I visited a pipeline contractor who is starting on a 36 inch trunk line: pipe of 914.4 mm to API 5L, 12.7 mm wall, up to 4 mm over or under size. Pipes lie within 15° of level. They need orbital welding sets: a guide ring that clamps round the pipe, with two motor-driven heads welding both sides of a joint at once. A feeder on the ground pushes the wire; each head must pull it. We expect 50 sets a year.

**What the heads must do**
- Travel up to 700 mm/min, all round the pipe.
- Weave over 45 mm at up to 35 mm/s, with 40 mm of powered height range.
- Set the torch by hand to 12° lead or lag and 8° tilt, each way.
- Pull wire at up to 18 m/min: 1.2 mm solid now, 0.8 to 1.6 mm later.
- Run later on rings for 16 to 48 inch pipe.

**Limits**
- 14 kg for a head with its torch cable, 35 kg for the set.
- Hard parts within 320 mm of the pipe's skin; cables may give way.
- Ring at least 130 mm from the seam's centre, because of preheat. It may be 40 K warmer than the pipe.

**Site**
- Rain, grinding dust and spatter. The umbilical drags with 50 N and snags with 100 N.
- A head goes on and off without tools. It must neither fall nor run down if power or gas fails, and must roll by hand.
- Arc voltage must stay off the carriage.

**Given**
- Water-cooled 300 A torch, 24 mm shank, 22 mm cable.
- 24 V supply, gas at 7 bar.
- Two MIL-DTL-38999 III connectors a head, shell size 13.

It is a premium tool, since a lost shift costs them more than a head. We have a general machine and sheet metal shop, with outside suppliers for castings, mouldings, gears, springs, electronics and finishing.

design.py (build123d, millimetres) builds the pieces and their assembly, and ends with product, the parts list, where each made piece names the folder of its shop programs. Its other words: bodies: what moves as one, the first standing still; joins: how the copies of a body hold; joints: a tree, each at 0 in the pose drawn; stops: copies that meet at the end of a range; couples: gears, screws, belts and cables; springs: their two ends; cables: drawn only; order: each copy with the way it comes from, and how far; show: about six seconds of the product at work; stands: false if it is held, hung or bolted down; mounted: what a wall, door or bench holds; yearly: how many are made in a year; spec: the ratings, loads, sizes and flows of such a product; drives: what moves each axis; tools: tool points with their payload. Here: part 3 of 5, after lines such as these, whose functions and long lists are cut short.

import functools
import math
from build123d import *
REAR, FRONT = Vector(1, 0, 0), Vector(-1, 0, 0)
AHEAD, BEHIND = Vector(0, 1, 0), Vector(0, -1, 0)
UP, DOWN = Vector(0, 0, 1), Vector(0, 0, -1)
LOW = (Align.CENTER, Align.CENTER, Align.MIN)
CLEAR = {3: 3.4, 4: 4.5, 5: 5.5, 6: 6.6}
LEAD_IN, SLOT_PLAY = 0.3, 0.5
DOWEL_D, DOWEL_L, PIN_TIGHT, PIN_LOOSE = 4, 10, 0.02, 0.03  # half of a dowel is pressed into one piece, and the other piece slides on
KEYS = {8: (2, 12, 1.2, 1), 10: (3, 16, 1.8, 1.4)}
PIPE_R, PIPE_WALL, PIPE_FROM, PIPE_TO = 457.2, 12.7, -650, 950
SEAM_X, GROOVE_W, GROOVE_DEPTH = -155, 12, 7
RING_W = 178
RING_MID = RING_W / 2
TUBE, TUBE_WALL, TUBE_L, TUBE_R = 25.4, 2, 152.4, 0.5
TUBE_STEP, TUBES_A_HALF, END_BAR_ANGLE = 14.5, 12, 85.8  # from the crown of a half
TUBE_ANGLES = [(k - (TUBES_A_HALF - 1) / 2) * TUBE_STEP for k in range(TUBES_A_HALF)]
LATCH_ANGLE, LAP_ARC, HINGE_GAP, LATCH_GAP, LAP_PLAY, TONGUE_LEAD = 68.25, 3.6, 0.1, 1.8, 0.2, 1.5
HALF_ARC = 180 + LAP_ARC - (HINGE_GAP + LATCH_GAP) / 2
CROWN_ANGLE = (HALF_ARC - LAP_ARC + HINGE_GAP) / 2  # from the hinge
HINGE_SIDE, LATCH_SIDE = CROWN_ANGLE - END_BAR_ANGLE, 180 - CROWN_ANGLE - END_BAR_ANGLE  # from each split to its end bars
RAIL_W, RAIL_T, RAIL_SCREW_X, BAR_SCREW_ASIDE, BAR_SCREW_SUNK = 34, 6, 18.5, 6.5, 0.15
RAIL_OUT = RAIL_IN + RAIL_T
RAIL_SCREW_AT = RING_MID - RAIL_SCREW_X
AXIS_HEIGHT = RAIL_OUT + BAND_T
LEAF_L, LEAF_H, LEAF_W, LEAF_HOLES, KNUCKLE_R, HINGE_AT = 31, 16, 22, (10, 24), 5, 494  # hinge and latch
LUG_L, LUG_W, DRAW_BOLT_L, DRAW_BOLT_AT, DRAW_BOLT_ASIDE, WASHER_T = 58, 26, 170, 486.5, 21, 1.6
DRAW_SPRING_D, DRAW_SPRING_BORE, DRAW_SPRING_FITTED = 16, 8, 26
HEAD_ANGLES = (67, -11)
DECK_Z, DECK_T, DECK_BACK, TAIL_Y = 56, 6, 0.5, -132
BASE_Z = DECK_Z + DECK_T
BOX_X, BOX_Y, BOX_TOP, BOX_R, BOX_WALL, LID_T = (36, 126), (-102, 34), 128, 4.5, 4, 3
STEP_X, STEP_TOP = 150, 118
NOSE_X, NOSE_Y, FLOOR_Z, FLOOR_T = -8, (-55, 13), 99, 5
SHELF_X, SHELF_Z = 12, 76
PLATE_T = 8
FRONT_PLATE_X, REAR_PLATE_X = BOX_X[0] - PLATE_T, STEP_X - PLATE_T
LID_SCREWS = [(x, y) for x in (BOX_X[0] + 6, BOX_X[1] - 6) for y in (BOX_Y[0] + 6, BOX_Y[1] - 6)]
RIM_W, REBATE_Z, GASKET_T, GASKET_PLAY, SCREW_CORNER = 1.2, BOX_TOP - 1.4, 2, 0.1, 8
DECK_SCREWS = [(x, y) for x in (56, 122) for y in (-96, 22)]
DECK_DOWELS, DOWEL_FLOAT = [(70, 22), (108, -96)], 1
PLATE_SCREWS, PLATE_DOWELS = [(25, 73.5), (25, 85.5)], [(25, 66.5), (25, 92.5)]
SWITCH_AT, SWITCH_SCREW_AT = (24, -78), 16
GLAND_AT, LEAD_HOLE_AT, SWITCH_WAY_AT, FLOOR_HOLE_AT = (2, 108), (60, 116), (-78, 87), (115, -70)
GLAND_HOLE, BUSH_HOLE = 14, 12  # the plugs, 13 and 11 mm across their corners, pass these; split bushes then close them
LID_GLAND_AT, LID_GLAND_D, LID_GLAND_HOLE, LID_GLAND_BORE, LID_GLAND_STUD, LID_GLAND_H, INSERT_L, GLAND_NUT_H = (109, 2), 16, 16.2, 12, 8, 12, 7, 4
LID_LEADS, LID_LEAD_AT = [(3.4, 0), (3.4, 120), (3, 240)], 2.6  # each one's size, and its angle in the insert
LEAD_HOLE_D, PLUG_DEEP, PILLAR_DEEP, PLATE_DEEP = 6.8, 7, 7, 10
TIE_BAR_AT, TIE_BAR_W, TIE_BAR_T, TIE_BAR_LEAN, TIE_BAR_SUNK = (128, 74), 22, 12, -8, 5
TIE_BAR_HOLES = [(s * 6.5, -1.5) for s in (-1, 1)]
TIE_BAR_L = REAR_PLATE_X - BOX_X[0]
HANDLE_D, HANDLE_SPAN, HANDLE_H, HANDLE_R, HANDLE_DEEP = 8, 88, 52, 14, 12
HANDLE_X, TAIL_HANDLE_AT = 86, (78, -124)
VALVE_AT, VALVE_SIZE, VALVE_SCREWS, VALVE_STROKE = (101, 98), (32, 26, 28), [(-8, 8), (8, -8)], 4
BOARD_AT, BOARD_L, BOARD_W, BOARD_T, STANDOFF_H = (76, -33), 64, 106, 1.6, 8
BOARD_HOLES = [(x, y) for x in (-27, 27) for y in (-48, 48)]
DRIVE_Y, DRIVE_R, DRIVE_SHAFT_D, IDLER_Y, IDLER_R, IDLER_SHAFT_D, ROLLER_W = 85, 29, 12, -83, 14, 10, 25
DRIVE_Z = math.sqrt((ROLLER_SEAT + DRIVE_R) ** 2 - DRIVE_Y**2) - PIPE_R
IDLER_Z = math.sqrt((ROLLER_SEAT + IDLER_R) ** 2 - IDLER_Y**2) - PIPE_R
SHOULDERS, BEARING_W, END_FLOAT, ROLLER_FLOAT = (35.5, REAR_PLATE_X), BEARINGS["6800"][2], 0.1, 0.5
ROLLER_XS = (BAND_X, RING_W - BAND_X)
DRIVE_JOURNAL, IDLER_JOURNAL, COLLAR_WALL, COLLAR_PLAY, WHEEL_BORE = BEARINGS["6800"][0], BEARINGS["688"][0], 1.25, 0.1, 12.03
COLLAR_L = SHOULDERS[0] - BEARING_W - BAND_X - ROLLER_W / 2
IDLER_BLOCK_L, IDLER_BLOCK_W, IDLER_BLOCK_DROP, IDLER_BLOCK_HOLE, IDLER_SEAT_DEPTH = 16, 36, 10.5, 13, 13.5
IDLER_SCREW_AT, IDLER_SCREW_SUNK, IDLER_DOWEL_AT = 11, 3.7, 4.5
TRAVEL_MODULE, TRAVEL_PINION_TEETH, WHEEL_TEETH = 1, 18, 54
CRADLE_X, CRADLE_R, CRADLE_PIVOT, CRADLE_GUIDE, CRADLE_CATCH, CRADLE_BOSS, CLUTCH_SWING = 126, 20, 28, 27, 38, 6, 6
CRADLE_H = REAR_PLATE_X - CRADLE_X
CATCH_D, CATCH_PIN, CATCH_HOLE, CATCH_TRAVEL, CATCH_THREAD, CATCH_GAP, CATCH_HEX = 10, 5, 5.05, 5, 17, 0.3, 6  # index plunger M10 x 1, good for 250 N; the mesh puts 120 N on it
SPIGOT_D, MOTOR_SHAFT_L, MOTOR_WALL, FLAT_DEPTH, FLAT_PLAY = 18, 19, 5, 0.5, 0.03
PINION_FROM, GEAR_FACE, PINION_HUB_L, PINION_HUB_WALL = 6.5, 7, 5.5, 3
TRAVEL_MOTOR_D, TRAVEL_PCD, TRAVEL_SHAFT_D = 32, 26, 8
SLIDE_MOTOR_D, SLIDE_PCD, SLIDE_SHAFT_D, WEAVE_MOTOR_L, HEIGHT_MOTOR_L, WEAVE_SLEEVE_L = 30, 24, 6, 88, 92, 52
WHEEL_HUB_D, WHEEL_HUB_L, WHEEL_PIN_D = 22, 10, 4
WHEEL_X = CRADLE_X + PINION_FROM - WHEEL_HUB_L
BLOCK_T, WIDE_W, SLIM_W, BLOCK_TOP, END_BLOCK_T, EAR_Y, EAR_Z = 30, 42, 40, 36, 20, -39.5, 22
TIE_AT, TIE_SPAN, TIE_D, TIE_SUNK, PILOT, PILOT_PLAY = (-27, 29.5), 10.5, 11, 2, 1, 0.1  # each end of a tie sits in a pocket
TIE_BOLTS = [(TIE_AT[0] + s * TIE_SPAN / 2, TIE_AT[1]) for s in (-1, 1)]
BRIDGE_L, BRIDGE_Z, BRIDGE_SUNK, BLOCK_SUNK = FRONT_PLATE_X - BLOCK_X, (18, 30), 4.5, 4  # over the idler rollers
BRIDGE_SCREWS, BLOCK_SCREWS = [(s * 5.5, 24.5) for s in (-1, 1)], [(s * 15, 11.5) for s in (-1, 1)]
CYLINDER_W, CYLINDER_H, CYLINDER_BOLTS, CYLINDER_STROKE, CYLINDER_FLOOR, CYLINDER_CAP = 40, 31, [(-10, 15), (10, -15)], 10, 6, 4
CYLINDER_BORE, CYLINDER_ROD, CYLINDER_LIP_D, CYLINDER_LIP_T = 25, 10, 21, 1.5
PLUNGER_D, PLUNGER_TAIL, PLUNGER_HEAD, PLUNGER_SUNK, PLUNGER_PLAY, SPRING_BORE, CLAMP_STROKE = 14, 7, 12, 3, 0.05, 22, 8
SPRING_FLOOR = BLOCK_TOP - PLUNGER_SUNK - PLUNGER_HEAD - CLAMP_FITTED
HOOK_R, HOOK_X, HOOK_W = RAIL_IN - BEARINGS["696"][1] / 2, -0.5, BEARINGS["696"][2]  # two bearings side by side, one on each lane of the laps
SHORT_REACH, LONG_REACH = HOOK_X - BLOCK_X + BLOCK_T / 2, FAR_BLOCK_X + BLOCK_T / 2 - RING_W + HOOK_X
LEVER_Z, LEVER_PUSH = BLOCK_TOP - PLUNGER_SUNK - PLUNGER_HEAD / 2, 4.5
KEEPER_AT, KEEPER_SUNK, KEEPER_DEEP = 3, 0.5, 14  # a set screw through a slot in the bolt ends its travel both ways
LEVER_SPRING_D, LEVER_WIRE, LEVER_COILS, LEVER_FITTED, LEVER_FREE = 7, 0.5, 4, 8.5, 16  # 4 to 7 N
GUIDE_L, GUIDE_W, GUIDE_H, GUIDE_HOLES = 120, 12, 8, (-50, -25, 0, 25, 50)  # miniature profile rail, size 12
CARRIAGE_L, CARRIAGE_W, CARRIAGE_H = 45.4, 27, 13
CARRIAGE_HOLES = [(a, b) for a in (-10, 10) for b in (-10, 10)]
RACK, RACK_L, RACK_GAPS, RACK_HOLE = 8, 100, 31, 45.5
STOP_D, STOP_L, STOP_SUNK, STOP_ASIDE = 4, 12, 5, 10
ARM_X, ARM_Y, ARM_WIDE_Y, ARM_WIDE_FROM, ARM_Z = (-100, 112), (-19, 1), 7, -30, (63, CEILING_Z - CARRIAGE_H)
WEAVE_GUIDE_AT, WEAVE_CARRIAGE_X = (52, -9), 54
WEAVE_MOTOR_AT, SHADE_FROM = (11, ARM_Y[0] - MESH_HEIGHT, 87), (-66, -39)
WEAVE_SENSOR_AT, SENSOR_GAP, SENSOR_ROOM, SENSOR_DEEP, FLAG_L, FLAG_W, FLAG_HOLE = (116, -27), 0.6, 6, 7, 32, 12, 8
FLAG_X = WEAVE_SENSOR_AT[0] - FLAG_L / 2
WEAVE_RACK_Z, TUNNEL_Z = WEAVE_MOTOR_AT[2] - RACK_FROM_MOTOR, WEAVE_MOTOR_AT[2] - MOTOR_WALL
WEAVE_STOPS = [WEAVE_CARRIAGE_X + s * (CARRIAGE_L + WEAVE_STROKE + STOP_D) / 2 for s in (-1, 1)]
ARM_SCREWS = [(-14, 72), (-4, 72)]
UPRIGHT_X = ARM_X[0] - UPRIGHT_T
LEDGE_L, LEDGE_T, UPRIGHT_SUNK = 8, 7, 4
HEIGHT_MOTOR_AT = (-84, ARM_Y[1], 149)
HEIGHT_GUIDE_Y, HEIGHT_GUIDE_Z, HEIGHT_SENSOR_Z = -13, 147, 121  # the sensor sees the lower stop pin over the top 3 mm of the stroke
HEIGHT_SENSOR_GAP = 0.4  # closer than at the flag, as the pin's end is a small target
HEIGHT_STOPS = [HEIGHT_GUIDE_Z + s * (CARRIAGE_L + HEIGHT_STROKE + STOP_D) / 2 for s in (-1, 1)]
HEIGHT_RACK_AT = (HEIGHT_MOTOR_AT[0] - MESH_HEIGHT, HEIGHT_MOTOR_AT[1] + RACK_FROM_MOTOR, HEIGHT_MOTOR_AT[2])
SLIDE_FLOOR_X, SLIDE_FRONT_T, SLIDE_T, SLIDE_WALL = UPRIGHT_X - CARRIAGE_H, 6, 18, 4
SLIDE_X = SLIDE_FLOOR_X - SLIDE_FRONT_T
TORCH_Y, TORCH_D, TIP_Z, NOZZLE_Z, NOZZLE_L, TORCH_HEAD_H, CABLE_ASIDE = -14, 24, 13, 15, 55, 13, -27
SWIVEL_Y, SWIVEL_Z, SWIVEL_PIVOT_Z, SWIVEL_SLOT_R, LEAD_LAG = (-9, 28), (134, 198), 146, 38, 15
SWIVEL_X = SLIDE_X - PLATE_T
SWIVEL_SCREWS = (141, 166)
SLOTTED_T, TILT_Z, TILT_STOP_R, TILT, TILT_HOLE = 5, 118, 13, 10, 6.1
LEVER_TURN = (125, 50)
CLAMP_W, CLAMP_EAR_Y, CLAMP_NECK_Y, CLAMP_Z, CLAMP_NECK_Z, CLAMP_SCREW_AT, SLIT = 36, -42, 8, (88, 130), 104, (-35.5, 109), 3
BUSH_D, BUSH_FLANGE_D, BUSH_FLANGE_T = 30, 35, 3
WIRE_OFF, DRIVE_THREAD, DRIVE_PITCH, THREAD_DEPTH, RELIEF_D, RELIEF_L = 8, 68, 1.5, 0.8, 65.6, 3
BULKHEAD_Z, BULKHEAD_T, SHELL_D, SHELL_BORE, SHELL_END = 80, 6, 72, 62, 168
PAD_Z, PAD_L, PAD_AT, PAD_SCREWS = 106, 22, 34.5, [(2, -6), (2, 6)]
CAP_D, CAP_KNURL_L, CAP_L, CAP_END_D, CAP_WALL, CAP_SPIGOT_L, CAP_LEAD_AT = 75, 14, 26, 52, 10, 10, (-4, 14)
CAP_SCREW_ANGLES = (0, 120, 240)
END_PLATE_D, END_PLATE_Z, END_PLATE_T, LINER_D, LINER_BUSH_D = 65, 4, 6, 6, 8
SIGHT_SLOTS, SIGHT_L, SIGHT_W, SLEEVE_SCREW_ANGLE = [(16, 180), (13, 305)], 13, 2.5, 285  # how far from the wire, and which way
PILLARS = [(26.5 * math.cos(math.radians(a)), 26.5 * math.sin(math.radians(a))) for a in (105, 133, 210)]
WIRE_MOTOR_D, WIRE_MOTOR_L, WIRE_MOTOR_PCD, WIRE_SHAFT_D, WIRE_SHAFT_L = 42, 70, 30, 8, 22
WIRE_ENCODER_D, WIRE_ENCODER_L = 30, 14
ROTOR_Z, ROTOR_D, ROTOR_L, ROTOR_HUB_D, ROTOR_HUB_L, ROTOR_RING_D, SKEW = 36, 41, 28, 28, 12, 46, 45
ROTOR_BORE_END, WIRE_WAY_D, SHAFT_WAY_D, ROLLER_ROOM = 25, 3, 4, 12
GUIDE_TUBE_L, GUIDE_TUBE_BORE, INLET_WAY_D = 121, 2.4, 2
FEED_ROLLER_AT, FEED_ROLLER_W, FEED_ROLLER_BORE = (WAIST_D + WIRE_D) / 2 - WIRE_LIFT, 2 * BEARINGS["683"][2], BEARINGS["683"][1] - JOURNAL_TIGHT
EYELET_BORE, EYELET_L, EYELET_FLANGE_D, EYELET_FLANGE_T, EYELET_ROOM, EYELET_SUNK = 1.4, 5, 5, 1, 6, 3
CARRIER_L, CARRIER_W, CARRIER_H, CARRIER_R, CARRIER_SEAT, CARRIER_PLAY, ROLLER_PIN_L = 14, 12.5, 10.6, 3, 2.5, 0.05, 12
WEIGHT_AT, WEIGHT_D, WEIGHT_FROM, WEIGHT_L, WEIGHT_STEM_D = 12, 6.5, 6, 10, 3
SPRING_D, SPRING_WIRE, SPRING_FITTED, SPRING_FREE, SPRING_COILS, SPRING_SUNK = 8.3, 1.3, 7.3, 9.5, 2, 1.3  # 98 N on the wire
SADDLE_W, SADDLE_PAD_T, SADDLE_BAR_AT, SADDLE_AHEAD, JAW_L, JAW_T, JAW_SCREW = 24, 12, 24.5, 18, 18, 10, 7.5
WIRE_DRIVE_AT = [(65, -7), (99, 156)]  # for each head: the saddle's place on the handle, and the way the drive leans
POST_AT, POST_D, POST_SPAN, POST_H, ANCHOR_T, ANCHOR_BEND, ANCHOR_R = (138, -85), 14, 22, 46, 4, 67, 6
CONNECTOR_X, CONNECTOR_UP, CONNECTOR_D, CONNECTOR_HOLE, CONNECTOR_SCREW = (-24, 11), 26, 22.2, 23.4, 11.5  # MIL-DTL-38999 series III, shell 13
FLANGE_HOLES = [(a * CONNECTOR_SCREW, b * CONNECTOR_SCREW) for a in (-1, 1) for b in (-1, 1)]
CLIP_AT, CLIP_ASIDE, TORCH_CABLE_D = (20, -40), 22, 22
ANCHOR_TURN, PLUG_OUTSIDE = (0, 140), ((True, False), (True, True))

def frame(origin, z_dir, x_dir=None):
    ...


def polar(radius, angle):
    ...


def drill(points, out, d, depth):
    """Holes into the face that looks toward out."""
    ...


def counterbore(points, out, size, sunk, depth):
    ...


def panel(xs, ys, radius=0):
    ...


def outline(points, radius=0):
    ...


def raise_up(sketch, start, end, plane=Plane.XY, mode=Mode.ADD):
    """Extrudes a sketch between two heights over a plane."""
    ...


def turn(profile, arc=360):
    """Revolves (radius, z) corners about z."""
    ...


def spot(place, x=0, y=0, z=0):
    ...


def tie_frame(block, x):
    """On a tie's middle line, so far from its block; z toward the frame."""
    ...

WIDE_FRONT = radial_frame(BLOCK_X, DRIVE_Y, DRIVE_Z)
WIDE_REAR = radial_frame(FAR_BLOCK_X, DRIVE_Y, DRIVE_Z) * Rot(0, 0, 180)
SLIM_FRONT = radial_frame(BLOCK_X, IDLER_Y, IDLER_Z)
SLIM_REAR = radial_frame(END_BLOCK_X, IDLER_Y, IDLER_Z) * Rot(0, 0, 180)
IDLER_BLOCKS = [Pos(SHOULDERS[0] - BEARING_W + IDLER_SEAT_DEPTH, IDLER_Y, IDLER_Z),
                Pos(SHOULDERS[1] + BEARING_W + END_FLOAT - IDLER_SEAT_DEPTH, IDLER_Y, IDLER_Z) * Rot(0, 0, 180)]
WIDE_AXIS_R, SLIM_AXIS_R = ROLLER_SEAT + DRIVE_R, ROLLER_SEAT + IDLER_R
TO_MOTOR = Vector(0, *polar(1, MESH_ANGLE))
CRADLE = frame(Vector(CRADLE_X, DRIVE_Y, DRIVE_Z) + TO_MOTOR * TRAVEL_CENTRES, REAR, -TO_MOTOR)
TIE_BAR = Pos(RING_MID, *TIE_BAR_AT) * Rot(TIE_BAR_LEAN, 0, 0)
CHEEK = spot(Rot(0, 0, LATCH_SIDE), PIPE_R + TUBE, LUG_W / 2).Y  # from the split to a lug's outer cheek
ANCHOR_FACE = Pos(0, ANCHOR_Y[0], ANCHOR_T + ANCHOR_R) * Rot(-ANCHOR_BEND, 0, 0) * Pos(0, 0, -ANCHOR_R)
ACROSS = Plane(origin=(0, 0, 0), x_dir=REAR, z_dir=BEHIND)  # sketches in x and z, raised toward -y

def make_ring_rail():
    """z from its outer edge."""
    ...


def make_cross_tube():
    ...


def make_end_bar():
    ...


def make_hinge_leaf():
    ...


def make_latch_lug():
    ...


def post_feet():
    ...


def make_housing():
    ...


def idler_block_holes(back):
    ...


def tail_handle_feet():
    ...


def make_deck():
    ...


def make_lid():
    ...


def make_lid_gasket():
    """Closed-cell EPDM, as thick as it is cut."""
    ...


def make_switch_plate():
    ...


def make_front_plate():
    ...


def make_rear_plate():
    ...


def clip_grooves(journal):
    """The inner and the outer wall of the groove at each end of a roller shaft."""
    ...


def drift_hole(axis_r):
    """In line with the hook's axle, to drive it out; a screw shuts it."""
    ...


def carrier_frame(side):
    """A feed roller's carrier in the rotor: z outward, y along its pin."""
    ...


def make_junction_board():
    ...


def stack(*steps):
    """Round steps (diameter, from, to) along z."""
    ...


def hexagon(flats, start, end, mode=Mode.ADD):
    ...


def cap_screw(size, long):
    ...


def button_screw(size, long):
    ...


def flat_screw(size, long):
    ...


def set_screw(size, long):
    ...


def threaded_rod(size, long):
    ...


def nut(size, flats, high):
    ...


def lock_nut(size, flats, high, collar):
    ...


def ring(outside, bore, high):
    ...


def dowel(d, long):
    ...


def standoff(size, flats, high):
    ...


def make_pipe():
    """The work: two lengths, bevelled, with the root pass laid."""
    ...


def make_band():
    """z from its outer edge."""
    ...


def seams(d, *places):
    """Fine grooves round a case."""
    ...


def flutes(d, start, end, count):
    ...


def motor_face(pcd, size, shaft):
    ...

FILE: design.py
def motor_shaft(d, long=MOTOR_SHAFT_L, inside=7.95):
    with BuildPart() as shaft:
        stack((d - 0.01, -inside, long))
        chamfer(shaft.edges().group_by(Axis.Z)[-1], 0.4)
        raise_up(panel((d / 2 - FLAT_DEPTH, d), (-d, d)), 5, long, mode=Mode.SUBTRACT)
    return shaft.part


def make_wire_motor():
    with BuildPart() as motor:
        stack((WIRE_MOTOR_D, 0, -WIRE_MOTOR_L))
        chamfer(motor.edges().group_by(Axis.Z)[0], 2)
        stack((WIRE_ENCODER_D, -WIRE_MOTOR_L, -WIRE_MOTOR_L - WIRE_ENCODER_L))
        motor_face(WIRE_MOTOR_PCD, 4, WIRE_SHAFT_D)
        drill([(0, 0, 0)], UP, WIRE_SHAFT_D + 0.1, WIRE_MOTOR_L + WIRE_ENCODER_L)
    return motor.part


def make_wire_motor_shaft():
    with BuildPart() as shaft:
        add(motor_shaft(WIRE_SHAFT_D, WIRE_SHAFT_L, WIRE_MOTOR_L + WIRE_ENCODER_L))
        drill([(0, 0, WIRE_SHAFT_L)], UP, SHAFT_WAY_D + 0.05, WIRE_SHAFT_L + WIRE_MOTOR_L + WIRE_ENCODER_L)
    return shaft.part


def make_guide_rail():
    with BuildPart() as rail:
        Box(GUIDE_L, GUIDE_W, GUIDE_H, align=LOW)
        with Locations(*[(0, s * GUIDE_W / 2, 5.5) for s in (-1, 1)]):
            Box(GUIDE_L, 2, 2, mode=Mode.SUBTRACT)
        drill([(x, 0, GUIDE_H) for x in GUIDE_HOLES], UP, 3.5, GUIDE_H)
        drill([(x, 0, GUIDE_H) for x in GUIDE_HOLES], UP, 6, 4.5)
    return rail.part


def make_guide_carriage():
    with BuildPart() as carriage:
        raise_up(panel((-CARRIAGE_L / 2, CARRIAGE_L / 2), (-CARRIAGE_W / 2, CARRIAGE_W / 2)), 3, CARRIAGE_H)
        Box(CARRIAGE_L, GUIDE_W + 0.1, GUIDE_H + 0.05, align=LOW, mode=Mode.SUBTRACT)
        with Locations(*[(0, s * (GUIDE_W / 2 - 0.2), 5.5) for s in (-1, 1)]):
            Box(CARRIAGE_L, 1.5, 1.9)
        drill([(a, b, CARRIAGE_H) for a, b in CARRIAGE_HOLES], UP, 3, 3.5)
    return carriage.part


def make_home_sensor():
    with BuildPart() as sensor:
        stack((5, 0, 20), (3.5, 20, 24))
    return sensor.part

def make_clutch_catch():
    """z from the end of its thread."""
    with BuildPart() as body:
        stack((CATCH_D, 0, CATCH_THREAD))
        hexagon(13, CATCH_THREAD, CATCH_THREAD + CATCH_HEX)
        drill([(0, 0, 0)], DOWN, CATCH_HOLE, CATCH_THREAD + CATCH_HEX)
    return body.part


def make_catch_knob():
    pin, neck = CATCH_PIN / 2 - 0.01, CATCH_THREAD + CATCH_HEX
    with BuildPart() as knob:
        turn([(0, -CATCH_TRAVEL), (pin - LEAD_IN, -CATCH_TRAVEL), (pin, LEAD_IN - CATCH_TRAVEL), (pin, neck), (6.5, neck), (6.5, neck + 9),
              (10.5, neck + 14), (10.5, neck + 18), (8, neck + 20), (0, neck + 20)])
    return knob.part


def make_cylinder_body():
    with BuildPart() as body:
        raise_up(panel((-BLOCK_T / 2, BLOCK_T / 2), (-CYLINDER_W / 2, CYLINDER_W / 2), 1.5), 0, CYLINDER_H)
        drill([(0, 0, CYLINDER_H)], UP, CYLINDER_LIP_D, CYLINDER_LIP_T)
        drill([(0, 0, CYLINDER_FLOOR)], DOWN, CYLINDER_BORE, CYLINDER_H - CYLINDER_LIP_T - CYLINDER_FLOOR)
        drill([(0, 0, 0)], DOWN, CYLINDER_ROD + 0.05, CYLINDER_FLOOR)
        drill([(0, CYLINDER_W / 2, CYLINDER_FLOOR + 1.5)], AHEAD, 2.5, CYLINDER_W / 2)  # the breather
        for side in (FRONT, REAR):  # mounting holes across the body
            drill([side * BLOCK_T / 2 + Vector(0, -side.X * 14, z) for z in (8, 21)], side, 3.4, 6)
        counterbore([(x, y, CYLINDER_H) for x, y in CYLINDER_BOLTS], UP, 3, 2, CYLINDER_H)
        drill([(0, CYLINDER_W / 2, CYLINDER_H - 8)], AHEAD, 5, 5)
    return body.part


def make_cylinder_cap():
    with BuildPart() as cap:
        stack((CYLINDER_BORE, CYLINDER_H - CYLINDER_CAP, CYLINDER_H - CYLINDER_LIP_T), (CYLINDER_LIP_D, CYLINDER_H - CYLINDER_LIP_T, CYLINDER_H + 0.3))
        drill([(-6, -3, CYLINDER_H + 0.3)], UP, 2, 2)
    return cap.part


def make_cylinder_rod():
    """Drawn back, it stands clear of the plunger, so that all of the spring's force is on the hook."""
    piston = CYLINDER_FLOOR + CYLINDER_STROKE
    with BuildPart() as rod:
        stack((CYLINDER_ROD, CYLINDER_STROKE - CLAMP_STROKE - PLUNGER_SUNK, piston), (CYLINDER_BORE - 0.05, piston, CYLINDER_H - CYLINDER_CAP))
    return rod.part


def push_fitting(tube):
    with BuildPart() as fitting:
        stack((5, -4, 0), (tube + 5.4, 4, FITTING_L - 2), (tube + 3.5, FITTING_L - 2, FITTING_L))
        hexagon(10, 0, 4)
        drill([(0, 0, FITTING_L)], UP, tube + 0.1, FITTING_L - 5)
        drill([(0, 0, FITTING_L)], UP, 2.5, FITTING_L + 4)
    return fitting.part


FITTING_L = 17
VALVE_PORTS = [(6.5, -7), (6.5, 7), (-6.5, -7), (-6.5, 7)]  # to the three clamps, and the inlet


def make_valve_body():
    long, wide, high = VALVE_SIZE
    with BuildPart() as body:
        raise_up(panel((0, long), (-wide / 2, wide / 2), 2), -high / 2, high / 2)
        fillet(body.edges().group_by(Axis.Z)[-1], 1.5)
        drill([(long / 2, 0, high / 2)], UP, 6.05, 8)
        drill([(0, y, z) for y, z in VALVE_SCREWS], FRONT, 3, 9)
        drill([(long, y, z) for y, z in VALVE_PORTS], REAR, 5, 5)
    return body.part


def make_valve_knob():
    with BuildPart() as knob:
        stack((6, -8, 5), (17, 5, 20))
        fillet(knob.edges().group_by(Axis.Z)[-1], 4)
    return knob.part


def make_direction_switch():
    with BuildPart() as switch:
        raise_up(panel((-6.5, 6.5), (-4, 4)), -10, 0)
        raise_up(panel((-5, 5), (-0.4, 0.4)), -12, -10)
        stack((6, 0, 8), (3, 8, 18))
    return switch.part


def make_gland():
    """Slit along one side, it is wrapped round its cable and pushed in."""
    with BuildPart() as gland:
        stack((GLAND_HOLE + 0.4, -12, 0), (17, 0, 3.5), (13, 3.5, 7), (16.7, 7, 19), (13, 19, 22))
        drill([(0, 0, 22)], UP, 7, 34)
    return gland.part


def make_lid_gland():
    """With its cap nut drawn tight. A plug passes its bore before the insert goes in."""
    with BuildPart() as gland:
        stack((LID_GLAND_D, -LID_GLAND_STUD, LID_GLAND_H))
        chamfer(gland.edges().group_by(Axis.Z)[-1], 1.5)
        hexagon(19, 0, 3)
        hexagon(18, 4, LID_GLAND_H - 2)
        drill([(0, 0, LID_GLAND_H)], UP, LID_GLAND_BORE, LID_GLAND_H + LID_GLAND_STUD)
    return gland.part


def make_gland_insert():
    with BuildPart() as insert:
        stack((LID_GLAND_BORE + 0.4, LID_GLAND_H - INSERT_L, LID_GLAND_H))
        for d, angle in LID_LEADS:
            drill([(*polar(LID_LEAD_AT, angle), LID_GLAND_H)], UP, d, INSERT_L)
    return insert.part


def make_wire_eyelet():
    """z from under its flange; both ends are bell-mouthed."""
    r, bore, flange = WIRE_WAY_D / 2 - 0.025, EYELET_BORE / 2, EYELET_FLANGE_D / 2
    with BuildPart() as eyelet:
        turn([(bore, 1 - EYELET_L), (r - LEAD_IN, -EYELET_L), (r, -EYELET_L), (r, 0), (flange, 0), (flange, EYELET_FLANGE_T), (r, EYELET_FLANGE_T), (bore, -1)])
    return eyelet.part


def make_inlet_fitting():
    with BuildPart() as fitting:
        stack((10, -CAP_WALL, 0), (13, 5, 13), (10, 13, 17))
        hexagon(14, 0, 5)
        drill([(0, 0, 17)], UP, 8.1, 13)
        drill([(0, 0, 17)], UP, INLET_WAY_D, 17 + CAP_WALL)
    return fitting.part


def make_guide_tube():
    """Bonded into the motor's shaft, it turns with it; only the wire rubs on the ceramic."""
    return ring(SHAFT_WAY_D, GUIDE_TUBE_BORE, GUIDE_TUBE_L)


def make_liner_collet():
    with BuildPart() as collet:
        stack((LINER_BUSH_D + 0.05, 0, END_PLATE_T), (12, END_PLATE_T, 24))
        drill([(0, 0, 24)], UP, LINER_D, 24)
    return collet.part


def lead_sleeve(hole):
    with BuildPart() as sleeve:
        stack((hole + 3, 0, 1.5), (hole + 0.4, -6, 0))
        drill([(0, 0, 1.5)], UP, 4, 8)
    return sleeve.part


GAS_WAY_D, GAS_WAY_AT = 3, 7


def make_torch_body():
    top, neck = CLAMP_Z[1] + BUSH_FLANGE_T, NOZZLE_Z + NOZZLE_L
    with BuildPart() as torch:
        stack((18, neck - 12, neck), (TORCH_D, neck, top))
        with BuildSketch(Plane.XY.offset(top)):
            SlotCenterPoint((0, CABLE_ASIDE / 2), (0, 0), 28)
        extrude(amount=TORCH_HEAD_H)
        hexagon(11, top + TORCH_HEAD_H, top + TORCH_HEAD_H + 8)
        with Locations((0, CABLE_ASIDE, 0)):
            stack((TORCH_CABLE_D + 1, top + TORCH_HEAD_H, top + TORCH_HEAD_H + 5))
        for z in (0, CABLE_ASIDE / 2):  # the heads of the screws that clamp liner and cable
            with Locations(frame((-14, z, top + TORCH_HEAD_H / 2), FRONT)):
                Cylinder(4, 4, align=LOW)
        drill([(0, 0, neck - 12)], DOWN, 10, 9)
        drill([(0, 0, neck - 12)], DOWN, LINER_D + 0.1, 100)
        # Shielding gas, from the cable's socket into the nozzle
        drill([(0, CABLE_ASIDE, top + TORCH_HEAD_H + 5)], UP, 2 * GAS_WAY_D, TORCH_HEAD_H + 2)
        drill([(0, CABLE_ASIDE, top + 6)], BEHIND, 1.5 * GAS_WAY_D, GAS_WAY_D / 2 - CABLE_ASIDE - GAS_WAY_AT)
        drill([(0, -GAS_WAY_AT, neck - 12)], DOWN, GAS_WAY_D, top - neck + 21)
    return torch.part


def make_gas_diffuser():
    seat_z = NOZZLE_Z + NOZZLE_L - 12
    with BuildPart() as diffuser:
        stack((10, seat_z, seat_z + 8), (11, TIP_Z + 22, seat_z))
        drill([(0, 0, TIP_Z + 22)], DOWN, 6, 32)
        drill([(7, 0, seat_z - 8)], REAR, 3, 14)
    return diffuser.part


def make_contact_tip():
    with BuildPart() as tip:
        turn([(0.7, TIP_Z), (2, TIP_Z), (4, TIP_Z + 6), (4, TIP_Z + 22), (3, TIP_Z + 22), (3, TIP_Z + 29), (0.7, TIP_Z + 29)])
    return tip.part


def make_gas_nozzle():
    top = NOZZLE_Z + NOZZLE_L
    with BuildPart() as nozzle:
        turn([(8, NOZZLE_Z), (9.5, NOZZLE_Z), (TORCH_D / 2 - 0.5, NOZZLE_Z + 18), (TORCH_D / 2 - 0.5, top), (9, top), (9, NOZZLE_Z + 18)])
    return nozzle.part


def make_tilt_lever():
    hub, high, long = 14, 20, 45
    with BuildPart() as lever:
        stack((6, -16, 0), (10, 0, 4), (hub, 4, high))
        raise_up(outline([(0, high / 2), (long, 1.2 * high), (long, 1.5 * high), (0, high)], 1.5), 2.5 - hub / 2, hub / 2 - 2.5, ACROSS)
    return lever.part


def cable_clamp(start, end):
    """The saddle at a connector's back, with its two screws."""
    raise_up(panel((-14, 14), (-4, 4)), start, end)
    with Locations(*[frame((s * 11, 4, (start + end) / 2), AHEAD) for s in (-1, 1)]):
        Cylinder(2.5, 2, align=LOW)


def make_receptacle():
    with BuildPart() as shell:
        raise_up(panel((-14.3, 14.3), (-14.3, 14.3), 2.5), 0, 2.5)
        stack((CONNECTOR_D, -18, 0), (23, 2.5, 10), (26, 10, 20), (22, 20, 34), (25, 34, 40), (15, 40, 48))
        flutes(26, 10, 17, 12)
        seams(22, 25, 30)
        cable_clamp(42, 48)
        drill([(a, b, 2.5) for a, b in FLANGE_HOLES], UP, CLEAR[3], 2.5)
    return shell.part


def make_cable_plug():
    with BuildPart() as plug:
        stack((29, -7, -17), (27, -17, -24), (23, -24, -56), (27, -56, -68), (16, -68, -80))
        flutes(29, -17, -10, 12)
        flutes(27, -68, -60, 12)
        seams(23, -30, -48)
        cable_clamp(-80, -73)
        drill([(0, 0, -7)], UP, CONNECTOR_D, 11)
    return plug.part


def make_cable_clip():
    """Origin on its screw, under the bracket."""
    outside = TORCH_CABLE_D / 2 + 2.5
    with BuildPart() as clip:
        with BuildSketch(ACROSS):
            with Locations((CLIP_ASIDE, -outside)):
                Circle(outside)
            with Locations((CLIP_ASIDE / 2 - 3.5, -1)):
                Rectangle(CLIP_ASIDE + 7, 2)
            with Locations((CLIP_ASIDE, -outside)):
                Circle(TORCH_CABLE_D / 2, mode=Mode.SUBTRACT)
        extrude(amount=7.5, both=True)
        drill([(0, 0, 0)], UP, 6.4, 2)
    return clip.part


# ---------------------------------------------------------------- where everything sits

PIPE_AXIS = Pos(0, 0, AXIS_HEIGHT)
HEADS = [PIPE_AXIS * Rot(angle, 0, 0) * Pos(0, 0, PIPE_R) for angle in HEAD_ANGLES]
LATCH = PIPE_AXIS * Rot(LATCH_ANGLE, 0, 0) * frame((0, 0, 0), REAR, UP)
HINGE = LATCH * Rot(0, 0, 180)
HALVES = [HINGE * Rot(0, 0, s * CROWN_ANGLE) for s in (-1, 1)]
FLIP = Rot(180, 0, 0)
OUTWARD = Rot(0, 90, 0)  # lays a part's z along x


def ring_layout():
    """Places of the ring's pieces. z lies along the pipe, and x goes through a split or through the crown of a half."""
    def bar(half, angle):
        return half * Rot(0, 0, angle) * Pos(PIPE_R + TUBE / 2, 0, RING_MID)

    def screws(half, angle, sunk, aside=0):
        return [half * Rot(0, 0, angle) * Pos(RAIL_OUT - sunk - 0.03, aside, RING_MID + s * RAIL_SCREW_AT) * OUTWARD for s in (-1, 1)]

    def pair(split, side):
        return [split * Pos(0, 0, RING_MID) * turned * Rot(0, 0, side) * Pos(PIPE_R + TUBE, 0, 0) for turned in (Pos(), FLIP)]

    def draw(side, out):
        return [LATCH * frame((DRAW_BOLT_AT, side * (CHEEK + out), RING_MID + s * DRAW_BOLT_ASIDE), AHEAD * side) for s in (-1, 1)]

    rails = [half * edge * Rot(0, 0, -HALF_ARC / 2) for half in HALVES for edge in (Pos(), Pos(0, 0, RING_W) * FLIP)]
    leaves, lugs, hinge = pair(HINGE, HINGE_SIDE), pair(LATCH, LATCH_SIDE), HINGE * Pos(HINGE_AT, 0, RING_MID)
    return {
        "Pipe": [PIPE_AXIS * OUTWARD],
        "Ring rail": rails,
        "Band": rails,
        "Cross tube": [bar(half, angle) for half in HALVES for angle in TUBE_ANGLES],
        "End bar": [bar(half, s * END_BAR_ANGLE) for half in HALVES for s in (-1, 1)],
        "Rail screw": [place for half in HALVES for angle in TUBE_ANGLES for place in screws(half, angle, 0)],
        "Rail nut": [bar(half, angle) * frame((TUBE / 2 - TUBE_WALL, 0, s * RAIL_SCREW_AT), FRONT, AHEAD) for half in HALVES for angle in TUBE_ANGLES for s in (-1, 1)],
        "Bar screw": [place for half in HALVES for a in (-1, 1) for b in (-1, 1) for place in screws(half, a * END_BAR_ANGLE, BAR_SCREW_SUNK, b * BAR_SCREW_ASIDE)],
        "Hinge leaf": leaves,
        "Latch lug": lugs,
        "Leaf screw": [leaf * Pos(LEAF_H - 6, 0, z) * OUTWARD for leaf in leaves for z in LEAF_HOLES]
        + [lug * Pos(LEAF_H - 6, 0, s * LEAF_HOLES[0]) * OUTWARD for lug in lugs for s in (-1, 1)],
        "Hinge bolt": [hinge * Pos(0, 0, LEAF_L + 0.1)],
        "Hinge nut": [hinge * Pos(0, 0, -LEAF_L - 0.1) * FLIP],
        "Draw spring": draw(1, 0),
        "Draw washer": draw(1, DRAW_SPRING_FITTED) + draw(-1, 0),
        "Draw bolt": draw(1, DRAW_SPRING_FITTED + WASHER_T + 9),
        "Draw bolt head": draw(1, DRAW_SPRING_FITTED + WASHER_T),
        "Draw nut": draw(-1, WASHER_T),
    }


CLAMPS = {"front clamp": (WIDE_FRONT, WIDE_AXIS_R, SHORT_REACH), "rear clamp": (WIDE_REAR, WIDE_AXIS_R, LONG_REACH), "idler clamp": (SLIM_FRONT, SLIM_AXIS_R, SHORT_REACH)}
CARRIERS = ("first carrier", "second carrier")
DRIVE_SHAFT = frame((0, DRIVE_Y, DRIVE_Z), REAR, TO_MOTOR)
TRAVEL_SHAFT = CRADLE * Rot(0, 0, 180 / TRAVEL_PINION_TEETH)
IDLER_SHAFT = frame((0, IDLER_Y, IDLER_Z), REAR, UP)
CATCH = CRADLE * Pos(0, CRADLE_CATCH, CRADLE_H + CATCH_GAP)
WEAVE_MOTOR = frame(WEAVE_MOTOR_AT, DOWN, AHEAD)
HEIGHT_MOTOR = frame(HEIGHT_MOTOR_AT, AHEAD, FRONT)
WEAVE_GUIDE = Pos(*WEAVE_GUIDE_AT, ARM_Z[1])
HEIGHT_GUIDE = frame((SLIDE_FLOOR_X, HEIGHT_GUIDE_Y, HEIGHT_GUIDE_Z), REAR, UP)
RACKS = {"arm": frame((WEAVE_MOTOR_AT[0], ARM_Y[0], WEAVE_RACK_Z), BEHIND, REAR), "slide": frame(HEIGHT_RACK_AT, REAR, UP)}
FLAG = frame((FLAG_X, ARM_Y[0], WEAVE_RACK_Z), BEHIND, REAR)
LID_GLAND = Pos(*LID_GLAND_AT, BOX_TOP + LID_T)
HANDLES = [TIE_BAR * Pos(HANDLE_X - RING_MID, 0, TIE_BAR_T / 2), Pos(*TAIL_HANDLE_AT, BASE_Z)]
VALVE = Pos(BOX_X[0], *VALVE_AT)
TORCH = Pos(SEAM_X, TORCH_Y, 0)
LEAD_PIVOT = frame((SLIDE_X, HEIGHT_RACK_AT[1], SWIVEL_PIVOT_Z), FRONT, UP)
TILT_PIVOT = frame((SEAM_X, SWIVEL_Y[1], TILT_Z), AHEAD, FRONT)
CYLINDERS = [place * Pos(-BLOCK_T / 2, 0, BLOCK_TOP) * Rot(0, 0, turned) for (place, _, _), turned in zip(CLAMPS.values(), (0, 180, 180))]
CYLINDER_PORTS = [place * frame((0, CYLINDER_W / 2, CYLINDER_H - 8), AHEAD) for place in CYLINDERS]
LEVERS = {body + " lever": place * frame((-BLOCK_T / 2, 0, LEVER_Z), AHEAD, UP) for body, (place, _, _) in CLAMPS.items()}
HOOKS = {body: place * Pos(-BLOCK_T / 2, 0, HOOK_R - axis_r) for body, (place, axis_r, _) in CLAMPS.items()}


def saddle_frame(head):
    x, lean = WIRE_DRIVE_AT[head]
    bar, away = spot(HANDLES[head], 0, 0, HANDLE_H), Vector(0, *polar(1, lean))
    return frame(Vector(x + SADDLE_AHEAD, bar.Y, bar.Z) + away * SADDLE_BAR_AT, -away, REAR)


def wire_drive_frame(head):
    saddle = Plane(saddle_frame(head))
    return frame(saddle.origin - saddle.z_dir * PAD_AT + FRONT * PAD_Z, REAR, saddle.y_dir * math.copysign(1, saddle.y_dir.Z))


def anchor_frame(head):
    return Pos(*POST_AT, STEP_TOP + POST_H) * Rot(0, 0, ANCHOR_TURN[head])


def connector_frames(head):
    face, turned = anchor_frame(head) * ANCHOR_FACE, Pos(0, 0, -ANCHOR_T) * FLIP * Rot(0, 0, 90)
    return [face * Pos(x, -CONNECTOR_UP, 0) * (Pos() if outside else turned) for x, outside in zip(CONNECTOR_X, PLUG_OUTSIDE[head])]

@functools.cache
def head_layout(head):
    """For each piece, the body and the place of each copy in one head."""
    def on(body, *places):
        return [(body, place) for place in places]

    def fixed(*places):
        return on("tractor", *places)

    def facing(out, points):
        return [frame(p, out) for p in points]

    def along(shaft, places):
        return [shaft * Pos(0, 0, z) for z in places]

    def keys(shaft, journal):
        return [shaft * frame((journal / 2 - KEYS[journal][2], 0, z), REAR, UP) for z in ROLLER_XS]

    def clips(shaft, journal):
        return [shaft * frame((0, 0, inner), out, REAR) for (inner, _), out in zip(clip_grooves(journal), (DOWN, UP))]

    saddle, drive, anchor = saddle_frame(head), wire_drive_frame(head), anchor_frame(head)
    wire_motor = drive * Pos(WIRE_OFF, 0, BULKHEAD_Z + BULKHEAD_T) * FLIP
    rotor = drive * Pos(WIRE_OFF, 0, ROTOR_Z)
    carriers = [rotor * carrier_frame(side) for side in (1, -1)]
    feed_axles = [place * frame((0, 0, FEED_ROLLER_AT - CARRIER_SEAT), AHEAD) for place in carriers]
    feed_bearings = [(body, place * side) for body, place in zip(CARRIERS, feed_axles) for side in (Pos(), FLIP)]
    hook_ends = {body: HOOKS[body] * OUTWARD * Pos(0, 0, reach) for body, (_, _, reach) in CLAMPS.items()}
    hook_bearings = [(body, n, place * Pos(0, 0, n * HOOK_W)) for body, place in hook_ends.items() for n in (0, 1)]
    bearings, sleeves = (SHOULDERS[0] - BEARING_W, SHOULDERS[1]), (SHOULDERS[0] - BEARING_W - COLLAR_L, SHOULDERS[1] + BEARING_W)
    pinions = [("travel pinion", TRAVEL_SHAFT, TRAVEL_SHAFT_D), ("weave pinion", WEAVE_MOTOR, SLIDE_SHAFT_D), ("height pinion", HEIGHT_MOTOR, SLIDE_SHAFT_D)]
    motors = [("cradle", CRADLE, TRAVEL_PCD), ("tractor", WEAVE_MOTOR, SLIDE_PCD), ("arm", HEIGHT_MOTOR, SLIDE_PCD)]
    dowels = ([frame((x, y, BASE_Z), DOWN) for x, y in DECK_DOWELS] + [Pos(x, y, DECK_Z) for x, y in idler_block_holes(IDLER_DOWEL_AT)]
              + [frame((x, y, z), out) for x, out in ((BOX_X[0], FRONT), (REAR_PLATE_X, REAR)) for y, z in PLATE_DOWELS])
    feed_springs = [place * Pos(0, 0, CARRIER_H - SPRING_SUNK) for place in carriers]
    board = Pos(*BOARD_AT, FLOOR_Z)
    switch = Pos(*SWITCH_AT, FLOOR_Z)
    jaw = saddle * Pos(-SADDLE_AHEAD, 0, SADDLE_BAR_AT)
    ports = [VALVE * frame((VALVE_SIZE[0], y, z), REAR, UP) for y, z in VALVE_PORTS]
    lead_clamp = LEAD_PIVOT * Pos(SWIVEL_SLOT_R, 0, PLATE_T)
    return {
        "Housing": fixed(Pos()),
        "Deck": fixed(Pos(0, 0, DECK_Z)),
        "Deck screw": fixed(*facing(DOWN, [(x, y, DECK_Z) for x, y in DECK_SCREWS + tail_handle_feet()])),
        "Dowel": fixed(*[place * Pos(0, 0, -DOWEL_L / 2) for place in dowels]),
        "Lid": fixed(Pos(0, 0, BOX_TOP)),
        "Lid gasket": fixed(Pos(0, 0, REBATE_Z)),
        "Lid screw": fixed(*[Pos(x, y, BOX_TOP + LID_T) for x, y in LID_SCREWS]),
        "Switch plate screw": fixed(*[switch * Pos(0, s * SWITCH_SCREW_AT, LID_T) for s in (-1, 1)]),
        "Lid gland": fixed(LID_GLAND),
        "Gland insert": fixed(LID_GLAND),
        "Gland nut": fixed(LID_GLAND * Pos(0, 0, -LID_T) * FLIP),
        "Cable gland": fixed(frame((STEP_X, *GLAND_AT), REAR)),
        "Lead bush": fixed(frame((LEAD_HOLE_AT[0], BOX_Y[1], LEAD_HOLE_AT[1]), AHEAD)),
        "Lead sleeve": fixed(drive * Pos(*CAP_LEAD_AT, SHELL_END + CAP_L)),
        "Blanking screw": fixed(frame((SHELF_X, *SWITCH_WAY_AT), FRONT)),
        "Switch plate": fixed(switch),
        "Direction switch": fixed(switch * Rot(0, 0, 90)),
        "Switch nut": fixed(switch * Pos(0, 0, LID_T)),
        "Standoff": fixed(*[board * Pos(x, y) for x, y in BOARD_HOLES]),
        "Junction board": fixed(board * Pos(0, 0, STANDOFF_H)),
        "Board screw": fixed(*[board * Pos(x, y, STANDOFF_H + BOARD_T) for x, y in BOARD_HOLES]),
        "Front plate": fixed(Pos()),
        "Rear plate": fixed(Pos()),
        "Plate screw": fixed(*[frame((x, y, z), out) for x, out in ((FRONT_PLATE_X, FRONT), (STEP_X, REAR)) for y, z in PLATE_SCREWS]),
        "Tie bar": fixed(TIE_BAR),
        "Tie bar screw": fixed(*[TIE_BAR * frame(out * (TIE_BAR_L / 2 + PLATE_T - TIE_BAR_SUNK) + Vector(0, *at), out) for out in (FRONT, REAR) for at in TIE_BAR_HOLES]),
        "Handle": fixed(*HANDLES),
        "Handle screw": fixed(*[HANDLES[0] * Pos(s * HANDLE_SPAN / 2, 0, -TIE_BAR_T) * FLIP for s in (-1, 1)]),
        "Clamp valve": fixed(VALVE),
        "Valve knob": on("knob", VALVE * Pos(VALVE_SIZE[0] / 2, 0, VALVE_SIZE[2] / 2)),
        "Valve screw": fixed(*[VALVE * frame((-PLATE_T, y, z), FRONT) for y, z in VALVE_SCREWS]),
        "Gas fitting": fixed(*CYLINDER_PORTS, *ports[:-1]),
        "Gas inlet": fixed(ports[-1]),
        # Travel
        "Drive shaft": on("drive shaft", DRIVE_SHAFT),
        "Drive wheel": on("drive shaft", DRIVE_SHAFT * Pos(0, 0, WHEEL_X)),
        "Wheel pin": on("drive shaft", DRIVE_SHAFT * frame((-10, 0, WHEEL_X + WHEEL_HUB_L / 2), REAR)),
        "Key": on("drive shaft", *keys(DRIVE_SHAFT, DRIVE_JOURNAL)),
        "Drive roller": on("drive shaft", *along(DRIVE_SHAFT, ROLLER_XS)),
        "Shaft sleeve": on("drive shaft", *along(DRIVE_SHAFT, sleeves)),
        "Shaft circlip": on("drive shaft", *clips(DRIVE_SHAFT, DRIVE_JOURNAL)),
        "Shaft bearing inner": on("drive shaft", *along(DRIVE_SHAFT, bearings)),
        "Shaft bearing outer": fixed(*along(DRIVE_SHAFT, bearings)),
        "Idler block": fixed(*IDLER_BLOCKS),
        "Idler block screw": fixed(*facing(DOWN, [(x, y, IDLER_Z - IDLER_BLOCK_DROP + IDLER_SCREW_SUNK) for x, y in idler_block_holes(IDLER_SCREW_AT)])),
        "Idler shaft": on("idler shaft", IDLER_SHAFT),
        "Idler key": on("idler shaft", *keys(IDLER_SHAFT, IDLER_JOURNAL)),
        "Idler roller": on("idler shaft", *along(IDLER_SHAFT, ROLLER_XS)),
        "Idler sleeve": on("idler shaft", *along(IDLER_SHAFT, sleeves)),
        "Idler circlip": on("idler shaft", *clips(IDLER_SHAFT, IDLER_JOURNAL)),
        "Idler bearing inner": on("idler shaft", *along(IDLER_SHAFT, bearings)),
        "Idler bearing outer": fixed(*along(IDLER_SHAFT, bearings)),
        "Motor cradle": on("cradle", CRADLE),
        "Cradle pivot": fixed(CRADLE * Pos(0, -CRADLE_PIVOT, CRADLE_H) * FLIP),
        "Cradle guide": fixed(CRADLE * Pos(0, CRADLE_GUIDE, CRADLE_H) * FLIP),
        "Clutch catch": fixed(CATCH),
        "Catch knob": on("catch", CATCH),
        "Catch nut": fixed(CATCH * Pos(0, 0, PLATE_T - CATCH_GAP)),
        "Travel motor": on("cradle", CRADLE),
        "Motor sleeve": on("cradle", CRADLE),
        "Travel motor shaft": on("travel pinion", TRAVEL_SHAFT),
        "Travel pinion": on("travel pinion", TRAVEL_SHAFT * Pos(0, 0, MOTOR_SHAFT_L) * FLIP),
        "Motor screw": [(body, place * Pos(0, s * pcd / 2, MOTOR_WALL)) for body, place, pcd in motors for s in (-1, 1)],
        "Pinion set screw": [(body, place * Pos(d / 2 - FLAT_DEPTH + PINION_HUB_WALL, 0, MOTOR_SHAFT_L - PINION_HUB_L / 2) * OUTWARD) for body, place, d in pinions],
        # Clamps
        "Wide block": fixed(WIDE_FRONT, WIDE_REAR),
        "Slim block": fixed(SLIM_FRONT),
        "End block": fixed(SLIM_REAR),
        "Short tie": fixed(tie_frame(WIDE_FRONT, -PILOT)),
        "Long tie": fixed(tie_frame(WIDE_REAR, -PILOT)),
        "Tie bolt": fixed(*[WIDE_FRONT * frame((TIE_SUNK - BLOCK_T, *at), FRONT) for at in TIE_BOLTS]),
        "Long tie bolt": fixed(*[WIDE_REAR * frame((TIE_SUNK - BLOCK_T, *at), FRONT) for at in TIE_BOLTS]),
        "Bridge": fixed(SLIM_FRONT, SLIM_REAR),
        "Bridge screw": fixed(*[block * frame((BRIDGE_SUNK, *at), FRONT) for block in (SLIM_FRONT, SLIM_REAR) for at in BRIDGE_SCREWS]),
        "Slim block screw": fixed(*[SLIM_FRONT * frame((BLOCK_SUNK - BLOCK_T, *at), FRONT) for at in BLOCK_SCREWS]),
        "End block screw": fixed(*[SLIM_REAR * frame((BLOCK_SUNK - END_BLOCK_T, *at), FRONT) for at in BLOCK_SCREWS]),
        "Clamp cylinder": fixed(*CYLINDERS),
        "Cylinder cap": fixed(*CYLINDERS),
        "Cylinder screw": fixed(*[place * Pos(x, y, CYLINDER_H - 2) for place in CYLINDERS for x, y in CYLINDER_BOLTS]),
        "Cylinder rod": [(body + " rod", place) for body, place in zip(CLAMPS, CYLINDERS)],
        "Clamp spring": [(body, block * Pos(-BLOCK_T / 2, 0, SPRING_FLOOR)) for body, (block, _, _) in CLAMPS.items()],
        "Long plunger": list(HOOKS.items())[:2],
        "Short plunger": list(HOOKS.items())[2:],
        "Short axle": [(body, HOOKS[body] * OUTWARD) for body in ("front clamp", "idler clamp")],
        "Long axle": on("rear clamp", HOOKS["rear clamp"] * OUTWARD),
        "Hook bearing inner": [(body, place) for body, _, place in hook_bearings],
        "Hook bearing outer": [(f"{body} roller {n + 1}", place) for body, n, place in hook_bearings],
        "Hook circlip": [(body, place * Pos(0, 0, 2 * HOOK_W) * Rot(0, 0, 90)) for body, place in hook_ends.items()],
        "Hook lever": list(LEVERS.items()),
        "Lever spring": [(body, place * Pos(0, 0, -LEVER_FITTED)) for body, place in zip(CLAMPS, LEVERS.values())],
        "Lever keeper": [(body, place * Pos(PLUNGER_HEAD / 2 - KEEPER_SUNK, 0, KEEPER_AT) * OUTWARD) for body, place in zip(CLAMPS, LEVERS.values())],
        "Nose screw": fixed(*[block * frame(drift_hole(axis_r), FRONT) for block, axis_r, _ in CLAMPS.values()]),
        # Weave and height
        "Weave motor": fixed(WEAVE_MOTOR),
        "Weave motor shaft": on("weave pinion", WEAVE_MOTOR),
        "Weave sleeve": fixed(WEAVE_MOTOR * Pos(0, 0, 8 - WEAVE_MOTOR_L)),
        "Height motor": on("arm", HEIGHT_MOTOR),
        "Height motor shaft": on("height pinion", HEIGHT_MOTOR),
        "Slide pinion": [(body, place * Pos(0, 0, MOTOR_SHAFT_L) * FLIP) for body, place, _ in pinions[1:]],
        "Rack": list(RACKS.items()),
        "Rack screw": [(body, place * Pos(s * RACK_HOLE, 0, RACK)) for body, place in RACKS.items() for s in (-1, 1)],
        "Guide rail": [("arm", WEAVE_GUIDE), ("slide", HEIGHT_GUIDE)],
        "Guide screw": [(body, place * Pos(x, 0, GUIDE_H - 4.5)) for body, place in (("arm", WEAVE_GUIDE), ("slide", HEIGHT_GUIDE)) for x in GUIDE_HOLES],
        "Guide carriage": [("tractor", WEAVE_GUIDE * Pos(WEAVE_CARRIAGE_X - WEAVE_GUIDE_AT[0], 0)), ("arm", HEIGHT_GUIDE)],
        "Carriage screw": fixed(*[Pos(WEAVE_CARRIAGE_X + a, WEAVE_GUIDE_AT[1] + b, FLOOR_Z) for a, b in CARRIAGE_HOLES]),
        "Upright screw": on("arm", *facing(REAR, [(ARM_X[0] - UPRIGHT_SUNK, HEIGHT_GUIDE_Y + a, HEIGHT_GUIDE_Z + b) for a, b in CARRIAGE_HOLES])),
        "Stop pin": on("arm", *[Pos(x, WEAVE_GUIDE_AT[1] + STOP_ASIDE, ARM_Z[1] - STOP_SUNK) for x in WEAVE_STOPS])
        + on("slide", *facing(REAR, [(SLIDE_FLOOR_X - STOP_SUNK, HEIGHT_GUIDE_Y - STOP_ASIDE, z) for z in HEIGHT_STOPS]))
        + on("torch", TILT_PIVOT * Pos(TILT_STOP_R, 0, SLOTTED_T - STOP_L)),
        "Home sensor": [("tractor", Pos(*WEAVE_SENSOR_AT, WEAVE_RACK_Z + RACK / 2 + SENSOR_GAP)),
                        ("arm", frame((SLIDE_FLOOR_X + STOP_L - STOP_SUNK + HEIGHT_SENSOR_GAP, HEIGHT_GUIDE_Y - STOP_ASIDE, HEIGHT_SENSOR_Z), REAR))],
        "Sensor nut": [("tractor", Pos(*WEAVE_SENSOR_AT, FLOOR_Z)), ("arm", frame((ARM_X[0], HEIGHT_GUIDE_Y - STOP_ASIDE, HEIGHT_SENSOR_Z), REAR))],
        "Home flag": on("arm", FLAG),
        "Flag screw": on("arm", *[FLAG * Pos(s * FLAG_HOLE, 0, FLAG_W) for s in (-1, 1)]),
        "Cross arm": on("arm", Pos()),
        "Upright": on("arm", Pos()),
        "Arm screw": on("arm", *facing(FRONT, [(UPRIGHT_X + UPRIGHT_SUNK, y, z) for y, z in ARM_SCREWS])),
        "Slide body": on("slide", Pos()),
        # Torch
        "Swivel pivot": on("slide", LEAD_PIVOT),
        "Swivel washer": on("slide", lead_clamp),
        "Swivel clamp screw": on("slide", lead_clamp * Pos(0, 0, 1)),
        "Swivel plate": on("swivel", Pos()),
        "Slotted plate": on("swivel", Pos(0, SWIVEL_Y[1], 0)),
        "Slotted plate screw": on("swivel", *facing(AHEAD, [(SWIVEL_X + PLATE_T / 2, SWIVEL_Y[1] + SLOTTED_T, z) for z in SWIVEL_SCREWS])),
        "Torch clamp": on("torch", Pos(SEAM_X, 0, 0)),
        "Torch clamp screw": on("torch", frame((SEAM_X - CLAMP_W / 2, *CLAMP_SCREW_AT), FRONT)),
        "Lever washer": on("torch", TILT_PIVOT * Pos(0, 0, SLOTTED_T)),
        "Tilt lever": on("torch", TILT_PIVOT * Pos(0, 0, SLOTTED_T + 1.6) * Rot(0, 0, LEVER_TURN[head])),
        "Insulating bush": on("torch", TORCH * Pos(0, 0, CLAMP_Z[1]) * Rot(0, 0, -90)),
        "Torch body": on("torch", TORCH),
        "Gas diffuser": on("torch", TORCH),
        "Contact tip": on("torch", TORCH),
        "Gas nozzle": on("torch", TORCH),
        # Wire drive
        "Saddle": fixed(saddle),
        "Saddle jaw": fixed(jaw),
        "Saddle screw": fixed(*[saddle * Pos(x, y, SADDLE_PAD_T) for x, y in PAD_SCREWS]),
        "Jaw screw": fixed(*[jaw * Pos(0, s * JAW_SCREW, JAW_T + 0.5) for s in (-1, 1)]),
        "Drive shell": fixed(drive),
        "Drive sleeve": fixed(drive),
        "Sleeve screw": fixed(drive * Rot(0, 0, SLEEVE_SCREW_ANGLE) * Pos(END_PLATE_D / 2 + 6, 0, END_PLATE_Z + END_PLATE_T / 2) * OUTWARD),
        "Drive cap": fixed(drive * Pos(0, 0, SHELL_END)),
        "Cap set screw": fixed(*[drive * Rot(0, 0, a) * Pos(SHELL_BORE / 2 + 5.98, 0, SHELL_END - CAP_SPIGOT_L / 2) * OUTWARD for a in CAP_SCREW_ANGLES]),
        "Inlet fitting": fixed(drive * Pos(WIRE_OFF, 0, SHELL_END + CAP_L)),
        "Guide tube": on("rotor", rotor * Pos(0, 0, ROTOR_BORE_END + EYELET_FLANGE_T + 0.5)),
        "Pillar": fixed(*[drive * Pos(x, y, BULKHEAD_Z) * FLIP for x, y in PILLARS]),
        "End plate": fixed(drive * Pos(0, 0, END_PLATE_Z)),
        "Liner collet": fixed(drive * Pos(WIRE_OFF, 0, END_PLATE_Z)),
        "End plate screw": fixed(*[drive * Pos(x, y, END_PLATE_Z + 4) * FLIP for x, y in PILLARS]),
        "Wire motor": fixed(wire_motor),
        "Wire motor screw": fixed(*[wire_motor * Pos(0, s * WIRE_MOTOR_PCD / 2, BULKHEAD_T) for s in (-1, 1)]),
        "Wire motor shaft": on("rotor", wire_motor),
        "Feed rotor": on("rotor", rotor),
        "Rotor set screw": on("rotor", rotor * Pos(WIRE_SHAFT_D / 2 + 9.5, 0, ROTOR_L + ROTOR_HUB_L / 2) * OUTWARD),
        "Wire eyelet": on("rotor", rotor * Pos(0, 0, EYELET_SUNK) * FLIP, rotor * Pos(0, 0, ROTOR_BORE_END)),
        "Rotor ring": on("rotor", rotor),
        "Ring screw": on("rotor", *[rotor * frame(out * ROTOR_RING_D / 2 + UP * ROTOR_L / 2, out) for out in (AHEAD, BEHIND)]),
        "Roller carrier": list(zip(CARRIERS, carriers)),
        "Balance weight": [(body, place * Pos(s * WEIGHT_AT, 0, -CARRIER_SEAT - WEIGHT_FROM)) for body, place in zip(CARRIERS, carriers) for s in (-1, 1)],
        "Feed spring": on("rotor", *feed_springs),
        "Spring cap": on("rotor", *[place * Pos(0, 0, SPRING_FITTED) for place in feed_springs]),
        "Roller pin": [(body, place * Pos(0, 0, -ROLLER_PIN_L / 2)) for body, place in zip(CARRIERS, feed_axles)],
        "Roller shim": [(body, place * Pos(0, 0, FEED_ROLLER_W / 2)) for body, place in feed_bearings],
        "Feed bearing inner": feed_bearings,
        "Feed bearing outer": [(body + " roller", place) for body, place in feed_bearings],
        "Feed roller": [(body + " roller", place) for body, place in zip(CARRIERS, feed_axles)],
        # Anchor
        "Anchor post": fixed(Pos(*POST_AT, STEP_TOP) * Rot(0, 0, 90)),
        "Anchor bracket": fixed(anchor),
        "Anchor bolt": fixed(*[Pos(foot) * Pos(0, 0, POST_H + ANCHOR_T) for foot in post_feet()]),
        "Receptacle": fixed(*connector_frames(head)),
        "Cable plug": fixed(*connector_frames(head)),
        "Receptacle screw": fixed(*[place * Pos(a, b, 2.5) for place in connector_frames(head) for a, b in FLANGE_HOLES]),
        "Cable clip": fixed(anchor * Pos(*CLIP_AT)),
        "Clip screw": fixed(anchor * Pos(*CLIP_AT, ANCHOR_T)),
        "Clip nut": fixed(anchor * Pos(*CLIP_AT, -2) * FLIP),
    }


RING = ring_layout()


def placed(name, piece):
    places = RING.get(name) or [HEADS[head] * place for head in range(len(HEADS)) for _, place in head_layout(head)[name]]
    return [place * piece for place in places]


if __name__ == "__main__":
    assembly = Compound(children=[
        *placed("Pipe", make_pipe()),  # Pipe
        *placed("Ring rail", make_ring_rail()),  # Ring rail
        *placed("Band", make_band()),  # Band
        *placed("Cross tube", make_cross_tube()),  # Cross tube
        *placed("End bar", make_end_bar()),  # End bar
        *placed("Rail screw", flat_screw(4, 12)),  # Rail screw
        *placed("Rail nut", nut(4, 7, 3.2)),  # Rail nut
        *placed("Bar screw", flat_screw(5, 16)),  # Bar screw
        *placed("Hinge leaf", make_hinge_leaf()),  # Hinge leaf
        *placed("Latch lug", make_latch_lug()),  # Latch lug
        *placed("Leaf screw", cap_screw(5, 20)),  # Leaf screw
        *placed("Hinge bolt", cap_screw(5, 70)),  # Hinge bolt
        *placed("Hinge nut", lock_nut(5, 8, 4.7, 1.5)),  # Hinge nut
        *placed("Draw spring", ring(DRAW_SPRING_D, DRAW_SPRING_BORE, DRAW_SPRING_FITTED)),  # Draw spring
        *placed("Draw washer", ring(12, 6.4, WASHER_T)),  # Draw washer
        *placed("Draw bolt", threaded_rod(6, DRAW_BOLT_L)),  # Draw bolt
        *placed("Draw bolt head", lock_nut(6, 10, 5.2, 1.8)),  # Draw bolt head
        *placed("Draw nut", nut(6, 10, 5.2)),  # Draw nut
        *placed("Housing", make_housing()),  # Housing
        *placed("Deck", make_deck()),  # Deck
        *placed("Deck screw", flat_screw(4, 16)),  # Deck screw
        *placed("Dowel", dowel(DOWEL_D, DOWEL_L)),  # Dowel
        *placed("Lid", make_lid()),  # Lid
        *placed("Lid gasket", make_lid_gasket()),  # Lid gasket
        *placed("Lid screw", flat_screw(3, 12)),  # Lid screw
        *placed("Switch plate screw", button_screw(3, 10)),  # Switch plate screw
        *placed("Lid gland", make_lid_gland()),  # Lid gland
        *placed("Gland insert", make_gland_insert()),  # Gland insert
        *placed("Gland nut", nut(LID_GLAND_D, 20, GLAND_NUT_H)),  # Gland nut
        *placed("Cable gland", make_gland()),  # Cable gland
        *placed("Lead bush", lead_sleeve(BUSH_HOLE)),  # Lead bush
        *placed("Lead sleeve", lead_sleeve(LEAD_HOLE_D)),  # Lead sleeve
        *placed("Blanking screw", set_screw(6, 4)),  # Blanking screw
        *placed("Switch plate", make_switch_plate()),  # Switch plate
        *placed("Direction switch", make_direction_switch()),  # Direction switch
        *placed("Switch nut", nut(6, 8, 2)),  # Switch nut
        *placed("Standoff", standoff(3, 5.5, STANDOFF_H)),  # Standoff
        *placed("Junction board", make_junction_board()),  # Junction board
        *placed("Board screw", button_screw(3, 6)),  # Board screw
        *placed("Front plate", make_front_plate()),  # Front plate
        *placed("Rear plate", make_rear_plate()),  # Rear plate
        *placed("Plate screw", cap_screw(5, 16)),  # Plate screw
